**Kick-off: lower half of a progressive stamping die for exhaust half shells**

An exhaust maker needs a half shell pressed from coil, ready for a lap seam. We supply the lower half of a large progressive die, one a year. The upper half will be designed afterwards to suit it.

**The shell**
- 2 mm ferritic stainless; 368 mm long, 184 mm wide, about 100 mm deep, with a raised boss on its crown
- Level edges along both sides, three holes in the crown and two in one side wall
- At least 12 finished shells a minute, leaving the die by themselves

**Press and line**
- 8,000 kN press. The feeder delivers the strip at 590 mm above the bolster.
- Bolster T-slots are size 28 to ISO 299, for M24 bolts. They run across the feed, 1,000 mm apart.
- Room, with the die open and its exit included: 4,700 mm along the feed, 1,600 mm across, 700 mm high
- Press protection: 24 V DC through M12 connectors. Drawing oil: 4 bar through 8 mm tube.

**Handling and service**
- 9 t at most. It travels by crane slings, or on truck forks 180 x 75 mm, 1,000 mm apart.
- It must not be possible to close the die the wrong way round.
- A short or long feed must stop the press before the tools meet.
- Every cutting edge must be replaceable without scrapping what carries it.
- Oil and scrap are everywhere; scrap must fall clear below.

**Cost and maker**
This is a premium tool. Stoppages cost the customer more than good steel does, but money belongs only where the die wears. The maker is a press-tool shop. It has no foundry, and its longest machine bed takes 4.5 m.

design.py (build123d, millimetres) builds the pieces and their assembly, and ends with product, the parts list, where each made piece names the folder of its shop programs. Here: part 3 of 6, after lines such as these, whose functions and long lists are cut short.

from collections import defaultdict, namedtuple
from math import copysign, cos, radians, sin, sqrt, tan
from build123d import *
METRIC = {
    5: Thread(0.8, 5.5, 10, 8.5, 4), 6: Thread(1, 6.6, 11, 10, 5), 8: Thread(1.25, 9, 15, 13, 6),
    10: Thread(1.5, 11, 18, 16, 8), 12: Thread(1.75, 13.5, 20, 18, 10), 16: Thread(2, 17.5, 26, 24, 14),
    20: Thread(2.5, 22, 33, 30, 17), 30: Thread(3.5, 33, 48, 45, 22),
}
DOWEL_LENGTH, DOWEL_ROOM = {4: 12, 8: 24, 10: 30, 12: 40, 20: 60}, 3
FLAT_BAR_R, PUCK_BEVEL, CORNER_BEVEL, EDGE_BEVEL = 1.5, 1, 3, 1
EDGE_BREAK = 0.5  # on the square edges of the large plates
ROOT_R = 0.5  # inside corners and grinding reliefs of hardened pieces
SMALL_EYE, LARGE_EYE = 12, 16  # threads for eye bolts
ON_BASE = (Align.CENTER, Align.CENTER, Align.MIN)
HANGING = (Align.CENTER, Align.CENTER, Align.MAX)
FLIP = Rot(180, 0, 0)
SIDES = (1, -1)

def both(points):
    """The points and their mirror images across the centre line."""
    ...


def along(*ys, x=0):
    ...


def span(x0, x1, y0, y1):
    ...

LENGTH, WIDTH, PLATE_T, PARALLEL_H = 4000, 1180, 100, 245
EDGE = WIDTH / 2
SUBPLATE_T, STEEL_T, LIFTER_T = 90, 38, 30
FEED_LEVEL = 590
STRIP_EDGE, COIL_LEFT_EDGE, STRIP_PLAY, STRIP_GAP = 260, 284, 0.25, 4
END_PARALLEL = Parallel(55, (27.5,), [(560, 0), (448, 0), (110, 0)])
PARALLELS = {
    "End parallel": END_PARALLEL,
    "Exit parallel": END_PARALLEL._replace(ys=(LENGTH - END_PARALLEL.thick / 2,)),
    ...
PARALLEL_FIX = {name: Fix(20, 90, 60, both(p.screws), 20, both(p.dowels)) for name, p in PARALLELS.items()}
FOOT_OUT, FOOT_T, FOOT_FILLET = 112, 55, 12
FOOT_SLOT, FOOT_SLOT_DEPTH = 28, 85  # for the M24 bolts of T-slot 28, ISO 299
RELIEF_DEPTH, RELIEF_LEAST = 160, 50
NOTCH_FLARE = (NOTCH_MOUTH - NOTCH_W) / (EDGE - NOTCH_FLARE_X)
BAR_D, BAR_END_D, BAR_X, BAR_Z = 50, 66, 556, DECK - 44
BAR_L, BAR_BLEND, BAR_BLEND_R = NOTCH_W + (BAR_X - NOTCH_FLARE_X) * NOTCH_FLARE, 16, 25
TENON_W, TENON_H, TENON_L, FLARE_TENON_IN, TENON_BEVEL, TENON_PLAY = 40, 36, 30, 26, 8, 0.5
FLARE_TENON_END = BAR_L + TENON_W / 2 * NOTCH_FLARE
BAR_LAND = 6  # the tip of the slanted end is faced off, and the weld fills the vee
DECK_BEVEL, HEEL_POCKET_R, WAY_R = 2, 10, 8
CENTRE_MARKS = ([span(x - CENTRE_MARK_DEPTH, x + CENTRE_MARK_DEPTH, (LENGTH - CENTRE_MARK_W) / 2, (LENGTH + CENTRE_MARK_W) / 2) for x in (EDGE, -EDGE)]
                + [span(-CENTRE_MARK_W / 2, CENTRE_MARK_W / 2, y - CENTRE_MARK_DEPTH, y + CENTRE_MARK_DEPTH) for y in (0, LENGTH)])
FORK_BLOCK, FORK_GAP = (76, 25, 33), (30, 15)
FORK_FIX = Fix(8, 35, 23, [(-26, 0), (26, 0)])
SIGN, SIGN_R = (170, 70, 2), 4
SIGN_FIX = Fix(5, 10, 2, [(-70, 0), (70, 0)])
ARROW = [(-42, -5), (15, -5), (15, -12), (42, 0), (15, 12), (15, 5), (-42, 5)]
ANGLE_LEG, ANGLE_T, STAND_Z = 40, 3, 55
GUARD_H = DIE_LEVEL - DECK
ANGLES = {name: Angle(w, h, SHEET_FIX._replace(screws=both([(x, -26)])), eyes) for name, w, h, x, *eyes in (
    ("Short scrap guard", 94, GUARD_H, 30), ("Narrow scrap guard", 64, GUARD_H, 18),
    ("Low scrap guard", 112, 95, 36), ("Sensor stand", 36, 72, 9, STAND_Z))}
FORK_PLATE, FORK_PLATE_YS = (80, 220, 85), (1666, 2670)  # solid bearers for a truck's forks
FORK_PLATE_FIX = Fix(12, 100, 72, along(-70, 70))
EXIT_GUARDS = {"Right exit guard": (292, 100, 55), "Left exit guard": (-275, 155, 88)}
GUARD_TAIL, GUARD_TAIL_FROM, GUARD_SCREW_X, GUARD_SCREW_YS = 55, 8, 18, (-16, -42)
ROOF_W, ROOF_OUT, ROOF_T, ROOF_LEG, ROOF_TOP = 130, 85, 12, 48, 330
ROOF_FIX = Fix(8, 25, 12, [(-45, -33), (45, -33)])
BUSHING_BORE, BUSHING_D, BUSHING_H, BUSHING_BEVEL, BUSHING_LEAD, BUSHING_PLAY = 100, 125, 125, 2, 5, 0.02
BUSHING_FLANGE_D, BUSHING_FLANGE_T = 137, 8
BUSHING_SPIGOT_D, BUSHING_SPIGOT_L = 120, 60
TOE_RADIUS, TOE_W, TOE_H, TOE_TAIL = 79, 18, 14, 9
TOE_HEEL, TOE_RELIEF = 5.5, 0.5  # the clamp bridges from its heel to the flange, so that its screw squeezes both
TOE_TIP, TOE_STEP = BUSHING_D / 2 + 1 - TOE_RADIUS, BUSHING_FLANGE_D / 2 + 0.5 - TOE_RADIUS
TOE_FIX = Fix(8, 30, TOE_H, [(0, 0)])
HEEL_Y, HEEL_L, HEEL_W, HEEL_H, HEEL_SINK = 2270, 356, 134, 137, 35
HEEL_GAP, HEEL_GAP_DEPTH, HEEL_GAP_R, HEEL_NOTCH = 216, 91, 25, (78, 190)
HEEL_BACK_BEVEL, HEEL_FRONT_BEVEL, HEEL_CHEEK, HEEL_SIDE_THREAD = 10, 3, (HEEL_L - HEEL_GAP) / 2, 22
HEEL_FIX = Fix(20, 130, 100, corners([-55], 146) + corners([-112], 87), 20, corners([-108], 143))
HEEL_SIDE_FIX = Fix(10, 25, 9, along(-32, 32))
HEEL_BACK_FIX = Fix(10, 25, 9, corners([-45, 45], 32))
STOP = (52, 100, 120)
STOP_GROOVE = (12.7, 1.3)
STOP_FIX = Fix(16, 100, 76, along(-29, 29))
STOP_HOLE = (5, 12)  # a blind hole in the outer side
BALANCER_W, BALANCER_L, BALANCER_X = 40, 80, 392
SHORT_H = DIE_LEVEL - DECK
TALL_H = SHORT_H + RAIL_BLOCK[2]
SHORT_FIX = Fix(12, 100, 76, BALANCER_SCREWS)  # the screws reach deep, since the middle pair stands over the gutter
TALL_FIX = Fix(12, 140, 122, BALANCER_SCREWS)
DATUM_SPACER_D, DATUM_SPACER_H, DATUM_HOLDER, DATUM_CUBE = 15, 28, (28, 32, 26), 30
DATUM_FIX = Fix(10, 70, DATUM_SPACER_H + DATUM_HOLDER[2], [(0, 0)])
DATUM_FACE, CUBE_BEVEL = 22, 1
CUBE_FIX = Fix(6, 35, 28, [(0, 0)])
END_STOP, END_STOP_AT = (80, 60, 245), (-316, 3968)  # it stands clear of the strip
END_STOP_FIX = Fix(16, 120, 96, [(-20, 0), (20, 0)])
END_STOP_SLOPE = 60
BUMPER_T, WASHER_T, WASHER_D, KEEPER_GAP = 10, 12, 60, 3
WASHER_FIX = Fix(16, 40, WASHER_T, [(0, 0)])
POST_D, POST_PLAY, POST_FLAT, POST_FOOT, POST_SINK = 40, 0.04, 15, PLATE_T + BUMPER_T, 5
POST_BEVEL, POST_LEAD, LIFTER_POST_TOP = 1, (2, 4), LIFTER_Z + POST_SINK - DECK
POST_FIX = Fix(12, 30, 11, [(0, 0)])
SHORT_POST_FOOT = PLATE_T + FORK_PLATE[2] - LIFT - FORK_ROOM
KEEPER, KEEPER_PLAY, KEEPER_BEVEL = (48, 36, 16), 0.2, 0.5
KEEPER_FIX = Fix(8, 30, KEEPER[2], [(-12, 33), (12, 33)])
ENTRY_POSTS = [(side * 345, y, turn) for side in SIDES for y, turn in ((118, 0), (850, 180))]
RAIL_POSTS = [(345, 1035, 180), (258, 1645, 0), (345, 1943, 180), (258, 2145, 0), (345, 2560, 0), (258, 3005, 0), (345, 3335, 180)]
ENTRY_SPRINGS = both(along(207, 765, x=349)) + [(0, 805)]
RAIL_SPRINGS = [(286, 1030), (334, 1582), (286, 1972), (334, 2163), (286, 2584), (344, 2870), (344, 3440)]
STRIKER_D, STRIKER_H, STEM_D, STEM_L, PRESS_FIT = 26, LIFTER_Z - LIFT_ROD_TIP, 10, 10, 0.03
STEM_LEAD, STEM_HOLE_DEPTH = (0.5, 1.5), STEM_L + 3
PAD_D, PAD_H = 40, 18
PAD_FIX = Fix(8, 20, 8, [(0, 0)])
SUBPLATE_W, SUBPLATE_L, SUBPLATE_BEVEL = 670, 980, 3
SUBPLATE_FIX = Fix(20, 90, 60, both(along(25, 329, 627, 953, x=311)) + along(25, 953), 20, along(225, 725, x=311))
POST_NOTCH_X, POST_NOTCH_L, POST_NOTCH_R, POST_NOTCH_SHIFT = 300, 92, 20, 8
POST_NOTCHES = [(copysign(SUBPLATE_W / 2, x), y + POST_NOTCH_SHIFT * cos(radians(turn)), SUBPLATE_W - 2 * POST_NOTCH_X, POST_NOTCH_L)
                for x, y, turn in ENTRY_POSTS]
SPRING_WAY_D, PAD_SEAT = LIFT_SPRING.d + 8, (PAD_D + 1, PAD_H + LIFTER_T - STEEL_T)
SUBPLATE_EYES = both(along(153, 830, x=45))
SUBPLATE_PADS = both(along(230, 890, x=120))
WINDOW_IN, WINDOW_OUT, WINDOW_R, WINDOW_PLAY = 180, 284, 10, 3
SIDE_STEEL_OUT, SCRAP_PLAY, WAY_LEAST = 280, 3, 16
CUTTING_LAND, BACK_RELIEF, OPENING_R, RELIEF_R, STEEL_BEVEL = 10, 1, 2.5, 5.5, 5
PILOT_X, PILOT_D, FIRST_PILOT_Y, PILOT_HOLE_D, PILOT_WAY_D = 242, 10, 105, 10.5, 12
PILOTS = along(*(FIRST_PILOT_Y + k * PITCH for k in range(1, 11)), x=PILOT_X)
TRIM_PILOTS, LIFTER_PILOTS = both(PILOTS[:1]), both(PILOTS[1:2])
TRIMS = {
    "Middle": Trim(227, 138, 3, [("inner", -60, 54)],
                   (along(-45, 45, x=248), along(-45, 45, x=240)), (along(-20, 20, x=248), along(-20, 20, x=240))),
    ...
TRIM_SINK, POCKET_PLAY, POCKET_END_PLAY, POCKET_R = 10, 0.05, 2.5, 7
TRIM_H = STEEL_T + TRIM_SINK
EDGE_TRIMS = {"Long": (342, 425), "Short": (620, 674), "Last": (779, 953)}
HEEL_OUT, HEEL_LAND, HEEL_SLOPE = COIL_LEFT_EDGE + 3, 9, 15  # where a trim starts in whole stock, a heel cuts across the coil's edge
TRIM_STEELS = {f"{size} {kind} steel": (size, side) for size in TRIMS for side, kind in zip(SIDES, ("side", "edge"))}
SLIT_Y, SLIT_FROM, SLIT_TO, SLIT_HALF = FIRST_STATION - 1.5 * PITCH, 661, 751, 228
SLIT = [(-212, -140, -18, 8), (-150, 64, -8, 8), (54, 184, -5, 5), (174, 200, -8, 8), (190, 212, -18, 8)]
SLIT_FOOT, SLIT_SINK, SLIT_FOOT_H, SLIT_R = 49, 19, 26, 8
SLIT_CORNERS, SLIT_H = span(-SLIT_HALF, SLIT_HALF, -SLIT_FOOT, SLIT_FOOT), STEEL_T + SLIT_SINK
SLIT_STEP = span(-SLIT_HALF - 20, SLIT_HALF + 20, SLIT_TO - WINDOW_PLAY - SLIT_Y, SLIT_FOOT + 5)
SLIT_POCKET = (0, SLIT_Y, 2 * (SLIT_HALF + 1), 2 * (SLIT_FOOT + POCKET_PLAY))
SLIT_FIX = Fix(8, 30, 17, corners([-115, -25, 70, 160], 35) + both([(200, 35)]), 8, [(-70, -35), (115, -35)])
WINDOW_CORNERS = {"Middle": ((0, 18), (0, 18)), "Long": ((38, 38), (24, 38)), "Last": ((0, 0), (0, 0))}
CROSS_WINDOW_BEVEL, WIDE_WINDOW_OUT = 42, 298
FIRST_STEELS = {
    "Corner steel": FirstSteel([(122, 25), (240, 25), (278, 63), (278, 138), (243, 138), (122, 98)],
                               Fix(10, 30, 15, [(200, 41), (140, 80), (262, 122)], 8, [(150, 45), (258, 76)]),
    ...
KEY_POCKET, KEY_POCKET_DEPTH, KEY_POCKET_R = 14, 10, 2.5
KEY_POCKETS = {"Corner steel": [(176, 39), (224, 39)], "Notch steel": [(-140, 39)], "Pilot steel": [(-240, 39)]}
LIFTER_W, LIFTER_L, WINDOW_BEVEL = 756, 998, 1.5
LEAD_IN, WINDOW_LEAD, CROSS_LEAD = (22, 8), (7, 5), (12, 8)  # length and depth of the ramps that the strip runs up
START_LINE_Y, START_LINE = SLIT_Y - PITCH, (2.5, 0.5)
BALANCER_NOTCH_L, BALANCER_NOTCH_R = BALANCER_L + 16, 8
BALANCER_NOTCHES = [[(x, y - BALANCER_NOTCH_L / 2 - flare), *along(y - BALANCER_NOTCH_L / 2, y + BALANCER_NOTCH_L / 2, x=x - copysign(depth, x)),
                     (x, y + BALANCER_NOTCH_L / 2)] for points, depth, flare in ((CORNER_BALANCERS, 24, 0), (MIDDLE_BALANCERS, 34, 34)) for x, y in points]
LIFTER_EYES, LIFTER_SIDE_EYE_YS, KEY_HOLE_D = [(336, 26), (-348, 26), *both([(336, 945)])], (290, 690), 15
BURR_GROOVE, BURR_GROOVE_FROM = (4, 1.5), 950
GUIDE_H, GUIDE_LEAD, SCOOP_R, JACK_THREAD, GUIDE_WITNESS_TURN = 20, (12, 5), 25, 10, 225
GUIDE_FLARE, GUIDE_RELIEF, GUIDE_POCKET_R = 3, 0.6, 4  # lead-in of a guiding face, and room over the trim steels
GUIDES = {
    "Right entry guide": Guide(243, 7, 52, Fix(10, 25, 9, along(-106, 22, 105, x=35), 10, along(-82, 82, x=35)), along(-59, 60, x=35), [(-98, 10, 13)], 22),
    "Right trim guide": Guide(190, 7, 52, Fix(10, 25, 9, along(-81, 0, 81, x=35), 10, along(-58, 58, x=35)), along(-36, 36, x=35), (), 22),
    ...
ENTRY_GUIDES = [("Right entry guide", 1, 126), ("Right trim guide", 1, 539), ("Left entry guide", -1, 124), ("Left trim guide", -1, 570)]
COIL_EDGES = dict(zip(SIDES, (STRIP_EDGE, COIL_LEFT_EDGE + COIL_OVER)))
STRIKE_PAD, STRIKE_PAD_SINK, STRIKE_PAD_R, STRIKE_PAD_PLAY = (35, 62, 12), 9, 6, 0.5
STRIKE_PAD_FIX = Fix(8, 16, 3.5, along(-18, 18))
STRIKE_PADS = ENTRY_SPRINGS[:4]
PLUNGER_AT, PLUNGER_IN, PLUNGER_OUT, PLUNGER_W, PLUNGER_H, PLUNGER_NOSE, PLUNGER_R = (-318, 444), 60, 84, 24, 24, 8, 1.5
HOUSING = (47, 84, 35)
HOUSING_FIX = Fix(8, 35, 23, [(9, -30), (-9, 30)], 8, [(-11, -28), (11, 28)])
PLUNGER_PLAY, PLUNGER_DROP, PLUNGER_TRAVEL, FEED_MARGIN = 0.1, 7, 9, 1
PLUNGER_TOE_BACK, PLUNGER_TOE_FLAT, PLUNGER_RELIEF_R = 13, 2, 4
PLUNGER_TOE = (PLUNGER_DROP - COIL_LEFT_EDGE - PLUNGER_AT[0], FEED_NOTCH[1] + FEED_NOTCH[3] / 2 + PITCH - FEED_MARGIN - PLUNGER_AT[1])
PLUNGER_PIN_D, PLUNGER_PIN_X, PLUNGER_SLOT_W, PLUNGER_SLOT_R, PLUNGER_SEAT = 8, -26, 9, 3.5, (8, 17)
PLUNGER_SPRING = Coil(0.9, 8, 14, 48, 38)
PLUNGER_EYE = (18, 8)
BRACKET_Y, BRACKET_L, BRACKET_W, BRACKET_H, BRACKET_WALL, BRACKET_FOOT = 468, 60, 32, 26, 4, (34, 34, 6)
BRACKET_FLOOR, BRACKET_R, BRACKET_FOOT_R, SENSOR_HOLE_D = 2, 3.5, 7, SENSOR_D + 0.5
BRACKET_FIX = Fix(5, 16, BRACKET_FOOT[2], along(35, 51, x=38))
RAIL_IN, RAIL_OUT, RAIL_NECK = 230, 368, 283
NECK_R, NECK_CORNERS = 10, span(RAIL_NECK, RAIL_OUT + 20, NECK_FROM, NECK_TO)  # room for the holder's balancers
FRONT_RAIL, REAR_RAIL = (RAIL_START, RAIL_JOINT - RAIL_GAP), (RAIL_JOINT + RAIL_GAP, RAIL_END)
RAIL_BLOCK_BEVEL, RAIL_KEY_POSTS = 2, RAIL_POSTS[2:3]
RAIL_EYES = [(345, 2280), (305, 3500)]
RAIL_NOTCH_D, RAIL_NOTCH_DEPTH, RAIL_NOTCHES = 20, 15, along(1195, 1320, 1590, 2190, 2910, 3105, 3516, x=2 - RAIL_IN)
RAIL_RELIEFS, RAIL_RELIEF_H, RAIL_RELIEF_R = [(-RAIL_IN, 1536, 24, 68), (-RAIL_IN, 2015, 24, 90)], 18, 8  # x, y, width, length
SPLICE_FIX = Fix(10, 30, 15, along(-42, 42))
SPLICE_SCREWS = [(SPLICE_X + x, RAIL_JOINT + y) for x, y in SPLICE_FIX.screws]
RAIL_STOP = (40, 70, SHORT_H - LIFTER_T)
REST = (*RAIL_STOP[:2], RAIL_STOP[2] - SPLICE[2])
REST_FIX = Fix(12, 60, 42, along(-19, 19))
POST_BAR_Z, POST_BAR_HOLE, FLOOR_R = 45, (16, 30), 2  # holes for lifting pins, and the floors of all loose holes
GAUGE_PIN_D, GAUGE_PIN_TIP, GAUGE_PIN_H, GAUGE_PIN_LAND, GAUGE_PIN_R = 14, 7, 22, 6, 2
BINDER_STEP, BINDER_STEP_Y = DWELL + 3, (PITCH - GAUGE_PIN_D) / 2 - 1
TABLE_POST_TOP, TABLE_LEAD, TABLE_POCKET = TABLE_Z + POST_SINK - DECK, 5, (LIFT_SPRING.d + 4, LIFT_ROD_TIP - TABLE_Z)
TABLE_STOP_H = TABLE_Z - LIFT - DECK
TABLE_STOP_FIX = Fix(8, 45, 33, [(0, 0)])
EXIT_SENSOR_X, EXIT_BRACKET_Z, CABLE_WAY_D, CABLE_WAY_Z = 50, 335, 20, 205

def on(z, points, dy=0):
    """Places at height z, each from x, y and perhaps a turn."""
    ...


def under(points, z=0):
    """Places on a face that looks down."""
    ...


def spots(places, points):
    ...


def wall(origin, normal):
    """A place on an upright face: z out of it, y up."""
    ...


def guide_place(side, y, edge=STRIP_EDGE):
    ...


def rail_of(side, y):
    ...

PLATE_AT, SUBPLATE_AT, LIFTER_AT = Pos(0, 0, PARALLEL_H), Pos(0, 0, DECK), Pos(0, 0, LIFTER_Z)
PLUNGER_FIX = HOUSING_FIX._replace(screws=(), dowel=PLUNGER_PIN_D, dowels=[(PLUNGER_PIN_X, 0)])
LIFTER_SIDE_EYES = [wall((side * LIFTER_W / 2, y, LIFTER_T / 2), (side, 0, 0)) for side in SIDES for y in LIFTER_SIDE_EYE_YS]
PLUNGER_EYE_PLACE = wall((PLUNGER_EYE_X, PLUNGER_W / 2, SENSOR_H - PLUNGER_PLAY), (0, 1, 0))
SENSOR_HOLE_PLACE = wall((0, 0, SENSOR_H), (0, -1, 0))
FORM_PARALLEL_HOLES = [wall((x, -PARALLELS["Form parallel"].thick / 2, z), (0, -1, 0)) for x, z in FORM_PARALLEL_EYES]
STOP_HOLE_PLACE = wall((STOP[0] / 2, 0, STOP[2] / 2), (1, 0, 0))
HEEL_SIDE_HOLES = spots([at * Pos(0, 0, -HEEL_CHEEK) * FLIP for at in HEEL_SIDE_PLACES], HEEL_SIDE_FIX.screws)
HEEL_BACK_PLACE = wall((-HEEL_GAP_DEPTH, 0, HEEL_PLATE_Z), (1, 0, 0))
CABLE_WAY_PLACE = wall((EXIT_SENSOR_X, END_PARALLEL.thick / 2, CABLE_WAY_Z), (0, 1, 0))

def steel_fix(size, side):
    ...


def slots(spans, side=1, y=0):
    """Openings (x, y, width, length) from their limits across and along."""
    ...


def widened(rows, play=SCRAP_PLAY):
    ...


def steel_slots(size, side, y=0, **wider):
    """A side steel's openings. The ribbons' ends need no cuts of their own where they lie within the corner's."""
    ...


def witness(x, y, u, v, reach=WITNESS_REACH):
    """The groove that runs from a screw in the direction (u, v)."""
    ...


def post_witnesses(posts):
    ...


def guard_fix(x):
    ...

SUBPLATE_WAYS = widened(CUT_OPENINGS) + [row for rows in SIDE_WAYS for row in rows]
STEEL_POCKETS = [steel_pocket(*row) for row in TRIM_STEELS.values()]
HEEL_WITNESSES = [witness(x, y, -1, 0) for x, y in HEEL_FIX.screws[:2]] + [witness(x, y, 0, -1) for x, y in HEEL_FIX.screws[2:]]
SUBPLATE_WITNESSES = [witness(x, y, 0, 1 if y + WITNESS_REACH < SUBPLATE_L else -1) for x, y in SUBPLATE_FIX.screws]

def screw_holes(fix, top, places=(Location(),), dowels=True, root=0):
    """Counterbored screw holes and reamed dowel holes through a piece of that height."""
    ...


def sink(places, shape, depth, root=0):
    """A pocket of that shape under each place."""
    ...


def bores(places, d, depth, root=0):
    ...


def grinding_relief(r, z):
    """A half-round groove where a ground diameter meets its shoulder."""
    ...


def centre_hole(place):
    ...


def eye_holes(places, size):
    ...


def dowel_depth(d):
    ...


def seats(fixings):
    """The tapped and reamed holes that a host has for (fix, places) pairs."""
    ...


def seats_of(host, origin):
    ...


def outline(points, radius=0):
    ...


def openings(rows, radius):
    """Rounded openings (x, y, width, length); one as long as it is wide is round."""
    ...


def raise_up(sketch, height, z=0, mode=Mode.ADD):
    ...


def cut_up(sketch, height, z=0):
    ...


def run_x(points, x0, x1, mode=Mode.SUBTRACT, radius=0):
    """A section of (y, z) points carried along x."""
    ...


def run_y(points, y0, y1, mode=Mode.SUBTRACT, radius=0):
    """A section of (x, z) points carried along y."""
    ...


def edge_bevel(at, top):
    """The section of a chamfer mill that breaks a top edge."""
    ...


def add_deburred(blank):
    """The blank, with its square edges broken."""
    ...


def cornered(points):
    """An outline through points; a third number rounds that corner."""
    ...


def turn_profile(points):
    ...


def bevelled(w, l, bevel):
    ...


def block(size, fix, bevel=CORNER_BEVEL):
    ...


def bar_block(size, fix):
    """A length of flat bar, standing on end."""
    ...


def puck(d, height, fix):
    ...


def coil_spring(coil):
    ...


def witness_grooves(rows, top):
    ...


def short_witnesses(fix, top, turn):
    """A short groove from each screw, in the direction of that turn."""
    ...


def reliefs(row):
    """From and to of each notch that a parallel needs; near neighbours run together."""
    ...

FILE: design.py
def parallel_outline(row):
    with BuildSketch() as side_view:
        Rectangle(row.width, PARALLEL_H, align=(Align.CENTER, Align.MIN))
        if row.feet:
            Rectangle(WIDTH + 2 * FOOT_OUT, FOOT_T, align=(Align.CENTER, Align.MIN))
            fillet([v for v in side_view.vertices() if abs(v.Y - FOOT_T) < 1 and abs(v.X) < EDGE + 1], FOOT_FILLET)
    return side_view.sketch


def centre_marks(row):
    """The marks of the plate's end faces run on down the parallels that are flush with them."""
    return [[(x, y - at) for x, y in mark] for mark in CENTRE_MARKS for at in row.ys if any(abs(y - at) < row.thick / 2 for _, y in mark)]


def parallel_blank(row):
    with BuildPart() as p:
        extrude(Plane.XZ * parallel_outline(row), row.thick / 2, both=True)
        if row.feet:
            with BuildSketch():
                with Locations(*both([(EDGE + FOOT_OUT, 0)])):
                    SlotOverall(2 * FOOT_SLOT_DEPTH, FOOT_SLOT)
            extrude(amount=FOOT_T, mode=Mode.SUBTRACT)
        # a ridge in each notch sheds scrap and oil
        half, ridge = row.thick / 2, PARALLEL_H - RELIEF_DEPTH
        for x0, x1 in reliefs(row):
            run_x([(-half, ridge - half), (0, ridge), (half, ridge - half), (half, PARALLEL_H), (-half, PARALLEL_H)], x0, x1)
    return p.part


def parallel(name):
    row = PARALLELS[name]
    with BuildPart() as p:
        add_deburred(parallel_blank(row))
        for mark in centre_marks(row):
            cut_up(outline(mark), PARALLEL_H)
        seats([(PARALLEL_FIX[name], [Pos(0, 0, PARALLEL_H)])])
    return p.part


def make_end_parallel():
    return parallel("End parallel")


def make_exit_parallel():
    with BuildPart() as p:
        add(parallel("Exit parallel"))
        bores([CABLE_WAY_PLACE], CABLE_WAY_D, END_PARALLEL.thick)
    return p.part


def make_thin_parallel():
    return parallel("Thin parallel")


def make_trim_parallel():
    return parallel("Trim parallel")


def make_draw_parallel():
    return parallel("Draw parallel")


def make_fork_parallel():
    return parallel("Fork parallel")


def make_form_parallel():
    with BuildPart() as p:
        add(parallel("Form parallel"))
        eye_holes(FORM_PARALLEL_HOLES, SMALL_EYE)
    return p.part


def make_restrike_parallel():
    return parallel("Restrike parallel")


def make_entry_foot():
    return parallel("Entry foot")


def make_middle_foot():
    return parallel("Middle foot")


def make_exit_foot():
    return parallel("Exit foot")


def sling_bar_profile():
    r, end = BAR_D / 2, BAR_END_D / 2
    short, long = BAR_L - end * NOTCH_FLARE - 2, BAR_L + (end - BAR_LAND) * NOTCH_FLARE
    with BuildSketch() as profile:
        add(outline([(0, 0), (end, 0), (end, 2), (r, 2 + BAR_BLEND), (r, short - BAR_BLEND), (end, short), (end, long), (0, long)]))
        fillet([v for v in profile.vertices() if abs(v.X - r) < 0.1], BAR_BLEND_R)
    return profile.sketch


FLARE_TENON = [(-FLARE_TENON_IN, BAR_L - FLARE_TENON_IN * NOTCH_FLARE), (TENON_W / 2, FLARE_TENON_END),
               (TENON_BEVEL - FLARE_TENON_IN, FLARE_TENON_END), (-FLARE_TENON_IN, FLARE_TENON_END - TENON_BEVEL)]


def make_sling_bar():
    """Along z from the square wall of its notch; the far end follows the flared wall."""
    rise = BAR_END_D * NOTCH_FLARE
    with BuildPart() as p:
        revolve(Plane.XZ * sling_bar_profile(), Axis.Z)
        run_y([(-BAR_END_D, BAR_L - rise), (BAR_END_D, BAR_L + rise), (-BAR_END_D, BAR_L + rise)], -BAR_END_D, BAR_END_D)
        for tenon in (span(-TENON_W / 2, TENON_W / 2, -TENON_L, 0), FLARE_TENON):
            run_y(tenon, -TENON_H / 2, TENON_H / 2, Mode.ADD)
    return p.part


def make_centre_fork():
    with BuildPart() as p:
        Box(*FORK_BLOCK, align=ON_BASE)
        with Locations((0, 0, FORK_BLOCK[2])):
            Box(FORK_GAP[0], FORK_BLOCK[1], FORK_GAP[1], align=HANGING, mode=Mode.SUBTRACT)
        screw_holes(FORK_FIX, FORK_BLOCK[2])
    return p.part


def make_data_plate():
    with BuildPart() as p:
        raise_up(openings([(0, 0, *SIGN[:2])], SIGN_R), SIGN[2])
        screw_holes(SIGN_FIX, SIGN[2])
    return p.part


def make_arrow_plate():
    with BuildPart() as p:
        add(make_data_plate())
        cut_up(outline(ARROW), SIGN[2])
    return p.part

def sheet_angle(name):
    t, (w, h, fix, eyes) = ANGLE_T, ANGLES[name]
    with BuildPart() as p:
        extrude(Plane.YZ * cornered([(-ANGLE_LEG, 0), (0, 0, 2 * t), (0, h), (-t, h), (-t, t, t), (-ANGLE_LEG, t)]), w / 2, both=True)
        screw_holes(fix, t)
        bores([wall((0, 0, z), (0, 1, 0)) for z in eyes], SENSOR_HOLE_D, t)  # sensor bracket for M12
    return p.part


def make_fork_plate():
    return bar_block(FORK_PLATE, FORK_PLATE_FIX)


def make_short_scrap_guard():
    return sheet_angle("Short scrap guard")


def make_narrow_scrap_guard():
    return sheet_angle("Narrow scrap guard")


def make_low_scrap_guard():
    return sheet_angle("Low scrap guard")


def make_sensor_stand():
    return sheet_angle("Sensor stand")


def exit_guard(name):
    """Its origin lies on the deck's edge; the flange runs on down the exit face."""
    t, (x, length, flange) = ANGLE_T, EXIT_GUARDS[name]
    side = copysign(1, x)
    section = cornered([(side * flange, 0), (side * flange, t), (0, t, 2 * t), (0, -length), (side * t, -length), (side * t, 0, t)])
    with BuildPart() as p:
        extrude(Plane.XZ * section, GUARD_H, dir=(0, 1, 0))
        raise_up(outline(span(side * GUARD_TAIL_FROM, side * flange, -GUARD_TAIL, 0)), t)
        screw_holes(guard_fix(x), t)
    return p.part


def make_right_exit_guard():
    return exit_guard("Right exit guard")


def make_left_exit_guard():
    return exit_guard("Left exit guard")


def make_box_roof():
    with BuildPart() as p:
        run_x([(0, 0), (0, ROOF_OUT), (-ROOF_T, ROOF_OUT), (-ROOF_T, ROOF_T), (-ROOF_LEG, ROOF_T), (-ROOF_LEG, 0)], -ROOF_W / 2, ROOF_W / 2, Mode.ADD)
        screw_holes(ROOF_FIX, ROOF_T)
    return p.part


# ---------------------------------------------------------------- guides and stops of the die
def make_guide_bushing():
    bore, body, flange, spigot = BUSHING_BORE / 2, BUSHING_D / 2, BUSHING_FLANGE_D / 2, (BUSHING_SPIGOT_D - BUSHING_PLAY) / 2
    c, lead, foot = BUSHING_BEVEL, BUSHING_LEAD, -BUSHING_SPIGOT_L
    with BuildPart() as p:
        turn_profile([(bore, foot), (spigot - c, foot), (spigot, foot + lead), (spigot, 0), (flange, 0),
                      (flange, BUSHING_FLANGE_T), (body, BUSHING_FLANGE_T, 2 * ROOT_R), (body, BUSHING_H - c), (body - c, BUSHING_H),
                      (bore + c, BUSHING_H), (bore, BUSHING_H - lead)])
        grinding_relief(spigot, -ROOT_R)
    return p.part


def make_toe_clamp():
    with BuildPart() as p:
        raise_up(outline(span(TOE_TIP, TOE_TAIL, -TOE_W / 2, TOE_W / 2)), TOE_H)
        cut_up(outline(span(TOE_TIP, TOE_STEP, -TOE_W / 2, TOE_W / 2)), BUSHING_FLANGE_T)
        cut_up(outline(span(TOE_TIP, TOE_HEEL, -TOE_W / 2, TOE_W / 2)), TOE_RELIEF)
        screw_holes(TOE_FIX, TOE_H)
    return p.part


def heel_outline():
    with BuildSketch() as plan:
        Rectangle(HEEL_W, HEEL_L, align=(Align.MAX, Align.CENTER))
        chamfer(plan.vertices().group_by(Axis.X)[0], HEEL_BACK_BEVEL)
        chamfer(plan.vertices().group_by(Axis.X)[-1], HEEL_FRONT_BEVEL)
    return plan.sketch


def make_heel_block():
    """Its origin lies on the open side, which is flush with the shoe."""
    with BuildPart() as p:
        with BuildSketch():
            add(heel_outline())
            RectangleRounded(2 * HEEL_GAP_DEPTH, HEEL_GAP, HEEL_GAP_R, mode=Mode.SUBTRACT)
        extrude(amount=HEEL_H)
        chamfer(p.edges().group_by(Axis.Z)[-1], EDGE_BEVEL)
        screw_holes(HEEL_FIX, HEEL_H)
        witness_grooves(HEEL_WITNESSES, HEEL_H)
        seats([(HEEL_BACK_FIX, [HEEL_BACK_PLACE])])
        # the side plates' threads are tapped through from outside
        bores(HEEL_SIDE_HOLES, HEEL_SIDE_FIX.size, HEEL_CHEEK)
        bores(HEEL_SIDE_HOLES, METRIC[HEEL_SIDE_FIX.size].clear, HEEL_CHEEK - HEEL_SIDE_THREAD)
    return p.part


def make_stop_block():
    with BuildPart() as p:
        add(bar_block(STOP, STOP_FIX))
        with Locations((0, 0, STOP[2])):
            Box(STOP[0], *STOP_GROOVE, align=HANGING, mode=Mode.SUBTRACT)  # takes the lead that shows the shut height
        bores([STOP_HOLE_PLACE], *STOP_HOLE)
        witness_grooves([witness(x, y, -1, 0) for x, y in STOP_FIX.screws], STOP[2])
    return p.part


def balancer(height, fix):
    with BuildPart() as p:
        add(bar_block((BALANCER_W, BALANCER_L, height), fix))
        witness_grooves([witness(x, y, 1, 0) for x, y in fix.screws], height)
    return p.part


def make_short_balancer():
    return balancer(SHORT_H, SHORT_FIX)


def make_tall_balancer():
    return balancer(TALL_H, TALL_FIX)


def make_datum_spacer():
    with BuildPart() as p:
        Cylinder(DATUM_SPACER_D / 2, DATUM_SPACER_H, align=ON_BASE)
        screw_holes(DATUM_FIX, DATUM_SPACER_H)
    return p.part


CUBE_PLACE = wall((0, -DATUM_FACE, DATUM_HOLDER[2] / 2), (0, -1, 0)) * Rot(0, 0, 45)


def make_datum_holder():
    with BuildPart() as p:
        with Locations((0, DATUM_HOLDER[1] / 2 - DATUM_FACE)):
            Box(*DATUM_HOLDER, align=ON_BASE)
        screw_holes(DATUM_FIX, DATUM_HOLDER[2])
        seats([(CUBE_FIX, [CUBE_PLACE])])
    return p.part


def make_datum_cube():
    return block((DATUM_CUBE,) * 3, CUBE_FIX, CUBE_BEVEL)


def make_end_stop():
    w, l, h = END_STOP
    with BuildPart() as p:
        add(bar_block(END_STOP, END_STOP_FIX))
        run_y([(-w / 2, h - END_STOP_SLOPE), (END_STOP_SLOPE - w / 2, h), (-w / 2, h)], -l / 2, l / 2)
    return p.part


# ---------------------------------------------------------------- lifter posts
def lifter_post(top, foot=POST_FOOT):
    """Its origin lies level with the deck; the flat faces +y, and ends in a shoulder under the keeper."""
    r, c, (lead, lead_l) = (POST_D - POST_PLAY) / 2, POST_BEVEL, POST_LEAD
    with BuildPart() as p:
        turn_profile([(0, -foot), (r - lead, -foot), (r, lead_l - foot), (r, top - c), (r - c, top), (0, top)])
        sink([wall((0, POST_D, 0), (0, 1, 0))], outline(span(-r, r, -KEEPER_GAP, top + r)), POST_D - POST_FLAT, ROOT_R)
        seats([(POST_FIX, [Pos(0, 0, top)])])
        if foot == POST_FOOT:
            seats([(WASHER_FIX, [Pos(0, 0, -foot) * FLIP])])
        else:
            centre_hole(Pos(0, 0, -foot) * FLIP)
    return p.part


def make_lifter_post():
    return lifter_post(LIFTER_POST_TOP)


def make_short_post():
    return lifter_post(LIFTER_POST_TOP, SHORT_POST_FOOT)


def make_table_post():
    return lifter_post(TABLE_POST_TOP)


def post_seats(posts, thick):
    """Recess and screw hole for each post in the underside of a lifter."""
    bores(on(POST_SINK, posts), POST_D, POST_SINK)
    screw_holes(POST_FIX, thick - POST_SINK, on(POST_SINK, posts))


def keeper_plan():
    return Pos(0, POST_FLAT + KEEPER_PLAY + KEEPER[1] / 2) * bevelled(*KEEPER[:2], CORNER_BEVEL)


def make_keeper():
    with BuildPart() as p:
        raise_up(keeper_plan(), KEEPER[2])
        chamfer(p.edges().filter_by(Plane.XY), KEEPER_BEVEL)
        screw_holes(KEEPER_FIX, KEEPER[2])
    return p.part


STRIKER_HEAD = [(STRIKER_D / 2, 0), (STRIKER_D / 2, STRIKER_H - PUCK_BEVEL), (STRIKER_D / 2 - PUCK_BEVEL, STRIKER_H), (0, STRIKER_H)]
GAUGE_HEAD = [(GAUGE_PIN_D / 2, 0), (GAUGE_PIN_D / 2, GAUGE_PIN_LAND), (GAUGE_PIN_TIP / 2, GAUGE_PIN_H, GAUGE_PIN_R), (0, GAUGE_PIN_H)]
LONG_GAUGE_HEAD = GAUGE_HEAD[:1] + [(r, z + BINDER_STEP, *radius) for r, z, *radius in GAUGE_HEAD[1:]]


def stud(head):
    """A head on a stem that is pressed into its host."""
    r, (lead, lead_l) = (STEM_D + PRESS_FIT) / 2, STEM_LEAD
    with BuildPart() as p:
        turn_profile([(0, -STEM_L), (r - lead, -STEM_L), (r, lead_l - STEM_L), (r, 0), *head])
        grinding_relief(r, -ROOT_R)
    return p.part


def make_striker():
    return stud(STRIKER_HEAD)


def make_gauge_pin():
    return stud(GAUGE_HEAD)


def make_long_gauge_pin():
    return stud(LONG_GAUGE_HEAD)


def make_bottoming_pad():
    return puck(PAD_D, PAD_H, PAD_FIX)


def make_table_stop():
    return puck(PAD_D, TABLE_STOP_H, TABLE_STOP_FIX)


def make_rest_block():
    return bar_block(REST, REST_FIX)


def make_rail_stop():
    return bar_block(RAIL_STOP, REST_FIX)


# ---------------------------------------------------------------- trim stations
def make_trim_subplate():
    with BuildPart() as p:
        Box(SUBPLATE_W, SUBPLATE_L, SUBPLATE_T, align=(Align.CENTER, Align.MIN, Align.MIN))
        chamfer(p.edges().filter_by(Axis.Z), SUBPLATE_BEVEL)
        for side in SIDES:
            run_y(edge_bevel(side * SUBPLATE_W / 2, SUBPLATE_T), 0, SUBPLATE_L)
        for y in (0, SUBPLATE_L):
            run_x(edge_bevel(y, SUBPLATE_T), -SUBPLATE_W / 2, SUBPLATE_W / 2)
        cut_up(openings(POST_NOTCHES, POST_NOTCH_R), SUBPLATE_T)
        cut_up(openings(SUBPLATE_WAYS, WAY_R - 1), SUBPLATE_T)
        sink([Pos(0, 0, SUBPLATE_T)], openings([SLIT_POCKET], SLIT_R), SLIT_SINK)
        sink([Pos(0, 0, SUBPLATE_T)], openings(STEEL_POCKETS, POCKET_R), TRIM_SINK)
        bores(on(SUBPLATE_T, ENTRY_SPRINGS), SPRING_WAY_D, SUBPLATE_T)
        bores(on(SUBPLATE_T, SUBPLATE_PADS), *PAD_SEAT)
        screw_holes(SUBPLATE_FIX, SUBPLATE_T)
        witness_grooves(SUBPLATE_WITNESSES, SUBPLATE_T)
        bores(on(SUBPLATE_T, TRIM_PILOTS), PILOT_WAY_D, SUBPLATE_T)
        eye_holes(on(SUBPLATE_T, SUBPLATE_EYES), LARGE_EYE)
        seats_of("Trim subplate", SUBPLATE_AT)
    return p.part


def relief_plan(w, l):
    return openings([(0, 0, w + 2 * BACK_RELIEF, l + 2 * BACK_RELIEF)], RELIEF_R if w / 2 + BACK_RELIEF > RELIEF_R else OPENING_R + BACK_RELIEF)


def cutting_openings(rows, height):
    """Openings that are straight for the life of the edge, and wider below so that the scrap falls."""
    cut_up(openings(rows, OPENING_R), height)
    for x, y, w, l in rows:
        sink([Pos(x, y) * FLIP], relief_plan(w, l), height - CUTTING_LAND, ROOT_R)


def key_pocket():
    with BuildSketch() as shape:
        RectangleRounded(KEY_POCKET, KEY_POCKET, KEY_POCKET_R)
    return shape.sketch


def first_steel(name):
    steel = FIRST_STEELS[name]
    with BuildPart() as p:
        raise_up(outline(steel.outline, WINDOW_R - WINDOW_PLAY), STEEL_T)
        cutting_openings(steel.openings, STEEL_T)
        sink(on(STEEL_T, KEY_POCKETS[name]), key_pocket(), KEY_POCKET_DEPTH, ROOT_R)
        screw_holes(steel.fix, STEEL_T, root=ROOT_R)
    return p.part


def make_corner_steel():
    return first_steel("Corner steel")


def make_notch_steel():
    return first_steel("Notch steel")


def make_pilot_steel():
    return first_steel("Pilot steel")


def window_out(size, side):
    return WIDE_WINDOW_OUT if size == "Last" or (size == "Long" and side < 0) else WINDOW_OUT


def trim_steel_corners(size, side):
    """A third number rounds that corner."""
    x0, end = WINDOW_IN + WINDOW_PLAY, TRIMS[size].length / 2
    start = EDGE_TRIMS[size][0] - TRIMS[size].y if size in EDGE_TRIMS else -end
    if side > 0:
        corner = max(WINDOW_CORNERS[size][0]) if size in WINDOW_CORNERS else 0
        x1, bevel = SIDE_STEEL_OUT, max(STEEL_BEVEL, corner - window_out(size, side) + SIDE_STEEL_OUT + WINDOW_PLAY)
        outer = [(x1 - bevel, -end), (x1, bevel - end), (x1, end - bevel), (x1 - bevel, end)]
    elif start > -end:
        outer = [(HEEL_OUT - HEEL_SLOPE, -end), (HEEL_OUT - HEEL_SLOPE, start - HEEL_LAND - HEEL_SLOPE), (HEEL_OUT, start - HEEL_LAND),
                 (HEEL_OUT, start), (STRIP_EDGE, start, OPENING_R), (STRIP_EDGE, end)]
    else:
        outer = along(-end, end, x=STRIP_EDGE)
    inner = [(x0 + STEEL_BEVEL, end), (x0, end - STEEL_BEVEL), (x0, STEEL_BEVEL - end), (x0 + STEEL_BEVEL, -end)]
    return [(side * x, *rest) for x, *rest in dict.fromkeys(outer + inner)]


def steel_pilots(size, side):
    """Where a pilot of the upper half enters a steel."""
    trim = TRIMS[size]
    return [(side * x, y - trim.y) for x, y in PILOTS if abs(y - trim.y) < trim.length / 2]


def trim_steel(name):
    """Its origin lies on the strip's centre line."""
    size, side = TRIM_STEELS[name]
    with BuildPart() as p:
        raise_up(cornered(trim_steel_corners(size, side)), TRIM_H)
        cutting_openings(steel_slots(size, side), TRIM_H)
        bores(on(TRIM_H, steel_pilots(size, side)), PILOT_HOLE_D, TRIM_H)
        screw_holes(steel_fix(size, side), TRIM_H, root=ROOT_R)
    return p.part


def make_short_side_steel():
    return trim_steel("Short side steel")


def make_middle_side_steel():
    return trim_steel("Middle side steel")


def make_long_side_steel():
    return trim_steel("Long side steel")


def make_last_side_steel():
    return trim_steel("Last side steel")


def make_short_edge_steel():
    return trim_steel("Short edge steel")


def make_middle_edge_steel():
    return trim_steel("Middle edge steel")


def make_long_edge_steel():
    return trim_steel("Long edge steel")


def make_last_edge_steel():
    return trim_steel("Last edge steel")


def make_slit_steel():
    with BuildPart() as p:
        raise_up(outline(SLIT_CORNERS, SLIT_R), SLIT_H)
        sink([Pos(0, 0, SLIT_H)], outline(SLIT_STEP, WINDOW_R), SLIT_H - SLIT_FOOT_H, FLOOR_R)
        cutting_openings(slots(SLIT), SLIT_H)
        screw_holes(SLIT_FIX, SLIT_H, root=ROOT_R)
    return p.part


# ---------------------------------------------------------------- entry lifter
def side_window(size, side):
    y, length, *_ = TRIMS[size]
    near, far = WINDOW_CORNERS[size][SIDES.index(side)]
    y0, y1 = y - length / 2 - WINDOW_PLAY, y + length / 2 + WINDOW_PLAY
    out = window_out(size, side)
    points = [(WINDOW_IN, y0), (out - near, y0), (out, y0 + near), (out, y1 - far), (out - far, y1), (WINDOW_IN, y1)]
    return [(side * x, v) for x, v in dict.fromkeys(points)]


def cross_window():
    y, length, *_ = TRIMS["Short"]
    start = y - length / 2 - WINDOW_PLAY
    right, left = ([(WINDOW_IN, SLIT_FROM), (WINDOW_IN, start), (out, start), (out, SLIT_TO - CROSS_WINDOW_BEVEL), (out - CROSS_WINDOW_BEVEL, SLIT_TO)]
                   for out in (WINDOW_OUT, HEEL_OUT + WINDOW_PLAY))
    return right + [(-x, v) for x, v in reversed(left)]


# Windows through which the trim steels rise: corners, the room added all round them, and the ramp on the far edge
WINDOWS = [*((steel.outline, WINDOW_PLAY, WINDOW_LEAD) for steel in FIRST_STEELS.values()),
           *((side_window(size, side), 0, WINDOW_LEAD) for side in SIDES for size in WINDOW_CORNERS),
           (cross_window(), 0, CROSS_LEAD)]


def grown(points, radius, room):
    with BuildSketch() as shape:
        add(outline(points, radius))
        if room:
            offset(amount=room)
    return shape.sketch


def cut_window(points, room, ramp):
    """Its rim is bevelled, and the bevel widens into a ramp where the strip runs against it."""
    near, far = min(y for _, y in points), max(y for _, y in points)
    stretched = [(x, y + ramp[0] if y > near + 0.6 * (far - near) else y) for x, y in points]
    window, rim = grown(points, WINDOW_R - room, room), grown(stretched, WINDOW_R - room, room + WINDOW_BEVEL)
    cut_up(window, LIFTER_T)
    loft([Pos(0, 0, LIFTER_T - ramp[1]) * window, Pos(0, 0, LIFTER_T) * rim], ruled=True, mode=Mode.SUBTRACT)


def ramp_section(y, size=WINDOW_LEAD, top=LIFTER_T):
    """What a ramp takes from an edge that the strip runs against, as (y, z) points."""
    length, depth = size
    return [(y - length / 4, top - 1.25 * depth), (y + 1.25 * length, top + depth / 4), (y - length / 4, top + depth / 4)]


def lifter_groove(middle, width, depth):
    """The section of a groove with broken edges in a lifter's top."""
    wall_side = [(width / 2, LIFTER_T - z) for z in sorted({depth, EDGE_BREAK}, reverse=True)] + [(width / 2 + EDGE_BREAK + 1, LIFTER_T + 1)]
    return [(middle + side * u, z) for side in SIDES for u, z in wall_side[::side]]


def burr_groove(side):
    """The burr of the strip's trimmed edge runs in a groove of these (x, z) points."""
    return lifter_groove(side * (STRIP_EDGE - BURR_GROOVE[0] / 2), *BURR_GROOVE)


def strike_pad_seats(points):
    return widened([(x, y, *STRIKE_PAD[:2]) for x, y in points], STRIKE_PAD_PLAY)


def notch_punch_room():
    """The left guide's scoop runs on down through the lifter, round the punch that notches the coil's edge."""
    name, side, y = ENTRY_GUIDES[2]
    return guide_place(side, y, COIL_EDGES[side]) * guide_scoops(GUIDES[name])[0]


def lifter_blank():
    with BuildPart() as p:
        Box(LIFTER_W, LIFTER_L, LIFTER_T, align=(Align.CENTER, Align.MIN, Align.MIN))
        for notch in BALANCER_NOTCHES:
            cut_up(outline(notch, BALANCER_NOTCH_R), LIFTER_T)
        for window in WINDOWS:
            cut_window(*window)
        cut_up(notch_punch_room(), LIFTER_T, -FEED_LEVEL)
        run_x(ramp_section(0, LEAD_IN), -COIL_LEFT_EDGE, STRIP_EDGE)
        for side in SIDES:
            run_y(edge_bevel(side * LIFTER_W / 2, LIFTER_T), 0, LIFTER_L)
    return p.part


def make_entry_lifter():
    with BuildPart() as p:
        add_deburred(lifter_blank())
        # the upper edges of the windows' bevels are broken too
        rims = [grown(points, WINDOW_R - room, room + WINDOW_BEVEL - EDGE_BREAK).face() for points, room, _ in WINDOWS]
        extrude([Pos(0, 0, LIFTER_T - 2 * EDGE_BREAK) * rim for rim in rims], 2 * EDGE_BREAK, dir=(0, 0, 1), taper=-45, mode=Mode.SUBTRACT)
        for side in SIDES:
            run_y(burr_groove(side), BURR_GROOVE_FROM, LIFTER_L)
        run_x(lifter_groove(START_LINE_Y, *START_LINE), -LIFTER_W / 2, LIFTER_W / 2)  # the coil is threaded to this line
        cut_up(openings(strike_pad_seats(STRIKE_PADS), STRIKE_PAD_R + STRIKE_PAD_PLAY), STRIKE_PAD_SINK, LIFTER_T - STRIKE_PAD_SINK)
        post_seats(ENTRY_POSTS, LIFTER_T)
        witness_grooves(post_witnesses(ENTRY_POSTS), LIFTER_T)
        bores(spots(on(LIFTER_T, ENTRY_POSTS), KEEPER_FIX.screws), KEY_HOLE_D, LIFTER_T)  # a key reaches the keepers through these
        bores(on(LIFTER_T, LIFTER_PILOTS), PILOT_HOLE_D, LIFTER_T)
        bores(under(ENTRY_SPRINGS), STEM_D, STEM_HOLE_DEPTH)
        bores(spots(on(LIFTER_T, [PLUNGER_AT]), PLUNGER_FIX.dowels), PLUNGER_PIN_D, dowel_depth(PLUNGER_PIN_D))
        bores(on(LIFTER_T, LIFTER_EYES), LARGE_EYE, LIFTER_T)
        eye_holes(LIFTER_SIDE_EYES, SMALL_EYE)
        seats_of("Entry lifter", LIFTER_AT)
    return p.part


def guide_plan(g):
    return Pos((g.back - g.lip) / 2, 0) * bevelled(g.lip + g.back, g.length, CORNER_BEVEL)


def strip_gap(g):
    """The room under a guide's lip, seen from the strip; it flares at both ends."""
    end, (length, rise) = g.length / 2, GUIDE_LEAD
    half = [(end - length, STRIP_GAP), (end + length, STRIP_GAP + 2 * rise), (end + length, -GUIDE_H)]
    return outline(half + [(-u, z) for u, z in reversed(half)])


def guide_scoops(g):
    return [outline(span(-g.lip - 2 * min(depth, SCOOP_R), depth - g.lip, y0, y1), min(depth, SCOOP_R)) for y0, y1, depth in g.scoops]


def guide_pockets(g):
    """Under a guide, with their depths: the lead-in at each end of the guiding face, and the relief over the trim steels."""
    end, length, inside = g.length / 2, GUIDE_LEAD[0], -g.lip - 2 * GUIDE_POCKET_R
    lead = [(-GUIDE_FLARE, end - 2 * length), (2 * GUIDE_FLARE, end + length), (inside, end + length), (inside, end - 2 * length)]
    pockets = [([(x, way * y) for x, y in lead], STRIP_GAP) for way in SIDES]
    if g.relief:
        pockets.append((span(inside, g.relief, -end - length, end + length), GUIDE_RELIEF))
    return [(outline(points, GUIDE_POCKET_R), depth) for points, depth in pockets]


def stock_guide(name):
    """Its origin lies on the face that guides the strip's edge; the lip reaches over the strip toward -x."""
    g = GUIDES[name]
    with BuildPart() as p:
        raise_up(guide_plan(g), GUIDE_H)
        sink([wall((-g.lip, 0, 0), (-1, 0, 0))], strip_gap(g), g.lip, ROOT_R)
        for room, depth in guide_pockets(g):
            sink([FLIP], FLIP * room, depth, ROOT_R)
        for scoop in guide_scoops(g):
            cut_up(scoop, GUIDE_H)
        screw_holes(g.fix, GUIDE_H, root=ROOT_R)
        short_witnesses(g.fix, GUIDE_H, GUIDE_WITNESS_TURN)
        bores(on(GUIDE_H, g.jacks), JACK_THREAD, GUIDE_H)
    return p.part


def make_right_entry_guide():
    return stock_guide("Right entry guide")


def make_right_trim_guide():
    return stock_guide("Right trim guide")


def make_left_entry_guide():
    return stock_guide("Left entry guide")


def make_left_trim_guide():
    return stock_guide("Left trim guide")


def make_head_guide():
    return stock_guide("Head guide")


def make_neck_guide():
    return stock_guide("Neck guide")


def make_short_guide():
    return stock_guide("Short guide")


def make_rail_guide():
    return stock_guide("Rail guide")


def make_long_guide():
    return stock_guide("Long guide")


def make_strike_pad():
    with BuildPart() as p:
        raise_up(openings([(0, 0, *STRIKE_PAD[:2])], STRIKE_PAD_R), STRIKE_PAD[2])
        screw_holes(STRIKE_PAD_FIX, STRIKE_PAD[2])
        short_witnesses(STRIKE_PAD_FIX, STRIKE_PAD[2], 0)
    return p.part


def plunger_plan():
    half = PLUNGER_W / 2
    return outline([(-PLUNGER_OUT, -half), (PLUNGER_IN - PLUNGER_NOSE, -half), (PLUNGER_IN, PLUNGER_NOSE - half), (PLUNGER_IN, half), (-PLUNGER_OUT, half)], PLUNGER_R)

def toe_reliefs():
    """The nose reaches over the strip; these rooms under it leave the toe with its ramp toward the entry."""
    (x, y), half, far = PLUNGER_TOE, PLUNGER_W / 2, PLUNGER_IN + PLUNGER_W / 2
    start, tip = Vector(x - PLUNGER_TOE_BACK, -half), Vector(x, y - PLUNGER_TOE_FLAT)
    a, b = start - (tip - start) / 2, tip + (tip - start) / 2
    ramp = [(a.X, a.Y), (a.X + PLUNGER_W, a.Y), (b.X + PLUNGER_W, b.Y), (b.X, b.Y)]
    return [outline(points, PLUNGER_RELIEF_R) for points in (span(x, far, -PLUNGER_W, PLUNGER_W), ramp, span(start.X - PLUNGER_RELIEF_R, far, y, PLUNGER_W))]


# Under the plunger, with their depths: the spring's bed, its flat seat, and the slot whose ends meet the pin
PLUNGER_SPRING_X = PLUNGER_PIN_X + PLUNGER_PIN_D / 2
PLUNGER_SEAT_X = PLUNGER_SPRING_X + PLUNGER_SPRING.fitted
PLUNGER_SLOTS = [(((PLUNGER_PIN_X + PLUNGER_SEAT_X) / 2, 0, PLUNGER_SEAT_X - PLUNGER_PIN_X, PLUNGER_SLOT_W), PLUNGER_SLOT_W),
                 ((PLUNGER_SEAT_X - PLUNGER_SEAT[0] / 2, 0, *PLUNGER_SEAT), PLUNGER_SLOT_W),
                 ((PLUNGER_PIN_X + PLUNGER_TRAVEL / 2, 0, PLUNGER_PIN_D + PLUNGER_TRAVEL, PLUNGER_SLOT_W), DOWEL_LENGTH[PLUNGER_PIN_D] / 2 + 1)]


def make_feed_plunger():
    with BuildPart() as p:
        raise_up(plunger_plan(), PLUNGER_H)
        for room in toe_reliefs():
            sink([FLIP], FLIP * room, STRIP_GAP, ROOT_R)
        for row, depth in PLUNGER_SLOTS:
            sink([FLIP], openings([row], PLUNGER_SLOT_R), depth, ROOT_R)
        bores([PLUNGER_EYE_PLACE], *PLUNGER_EYE, ROOT_R)
    return p.part


PLUNGER_WAY, PLUNGER_WAY_H = (0, 0, HOUSING[0] + PLUNGER_W, PLUNGER_W + 2 * PLUNGER_PLAY), PLUNGER_H + 2 * PLUNGER_PLAY


def make_plunger_housing():
    with BuildPart() as p:
        add(block(HOUSING, HOUSING_FIX))
        cut_up(openings([PLUNGER_WAY], WAY_R), PLUNGER_WAY_H)
    return p.part


def make_plunger_spring():
    return coil_spring(PLUNGER_SPRING)


def bracket_plan():
    half, (w, l, _) = BRACKET_W / 2, BRACKET_FOOT
    with BuildSketch() as plan:
        add(outline([(-half, 0), (half, 0), (half, BRACKET_L - l), (half + w, BRACKET_L - l), (half + w, BRACKET_L), (-half, BRACKET_L)]))
        fillet(plan.vertices().sort_by_distance((half, BRACKET_L - l, 0))[0], BRACKET_FOOT_R)
    return plan.sketch


def bracket_step():
    return outline(span(BRACKET_W / 2, BRACKET_W + BRACKET_FOOT[0], 0, BRACKET_L + BRACKET_W / 2))


def bracket_pocket():
    return outline(span(BRACKET_WALL - BRACKET_W / 2, BRACKET_W / 2 + BRACKET_WALL, BRACKET_WALL, BRACKET_L - BRACKET_WALL), BRACKET_R)


def make_sensor_bracket():
    """Two cheeks carry the sensor along y; the outer wall shields it."""
    with BuildPart() as p:
        raise_up(bracket_plan(), BRACKET_H)
        cut_up(bracket_step(), BRACKET_H, BRACKET_FOOT[2])
        cut_up(bracket_pocket(), BRACKET_H, BRACKET_FLOOR)
        bores([SENSOR_HOLE_PLACE], SENSOR_HOLE_D, BRACKET_L)  # sensor bracket for M12
        screw_holes(BRACKET_FIX, BRACKET_FOOT[2])
    return p.part


# ---------------------------------------------------------------- rails
def between(ends, points):
    return [point for point in points if ends[0] < point[1] < ends[1]]


def rail_blank(ends):
    with BuildPart() as p:
        raise_up(outline(span(RAIL_IN, RAIL_OUT, *ends)), LIFTER_T)
        if ends == FRONT_RAIL:
            cut_up(outline(NECK_CORNERS, NECK_R), LIFTER_T)
        run_x(ramp_section(ends[0]), RAIL_IN, STRIP_EDGE)
        for x in (RAIL_IN, RAIL_OUT):
            run_y(edge_bevel(x, LIFTER_T), *ends)
    return p.part


def rail(side, ends):
    """Drawn on the right; a left rail is its mirror image, with notches in the inner edge."""
    with BuildPart() as p:
        add_deburred(rail_blank(ends))
        run_y(burr_groove(1), *ends)
        bores(on(LIFTER_T, between(ends, PILOTS)), PILOT_HOLE_D, LIFTER_T)
        post_seats(between(ends, RAIL_POSTS), LIFTER_T)
        witness_grooves(post_witnesses(between(ends, RAIL_POSTS)), LIFTER_T)
        bores(spots(on(LIFTER_T, between(ends, RAIL_KEY_POSTS)), KEEPER_FIX.screws), KEY_HOLE_D, LIFTER_T)
        bores(under(between(ends, RAIL_SPRINGS)), STEM_D, STEM_HOLE_DEPTH)
        bores(on(LIFTER_T, between(ends, RAIL_EYES)), LARGE_EYE, LIFTER_T)
        screw_holes(SPLICE_FIX._replace(screws=between(ends, SPLICE_SCREWS)), LIFTER_T)
        if side < 0:
            mirror(about=Plane.YZ, mode=Mode.REPLACE)
            bores(on(LIFTER_T, RAIL_NOTCHES), RAIL_NOTCH_D, RAIL_NOTCH_DEPTH)
            cut_up(openings(RAIL_RELIEFS, RAIL_RELIEF_R), RAIL_RELIEF_H)
        seats_of(rail_of(side, ends[0]), LIFTER_AT)
    return p.part


def make_right_front_rail():
    return rail(1, FRONT_RAIL)


def make_right_rear_rail():
    return rail(1, REAR_RAIL)


def make_left_front_rail():
    return rail(-1, FRONT_RAIL)


def make_left_rear_rail():
    return rail(-1, REAR_RAIL)
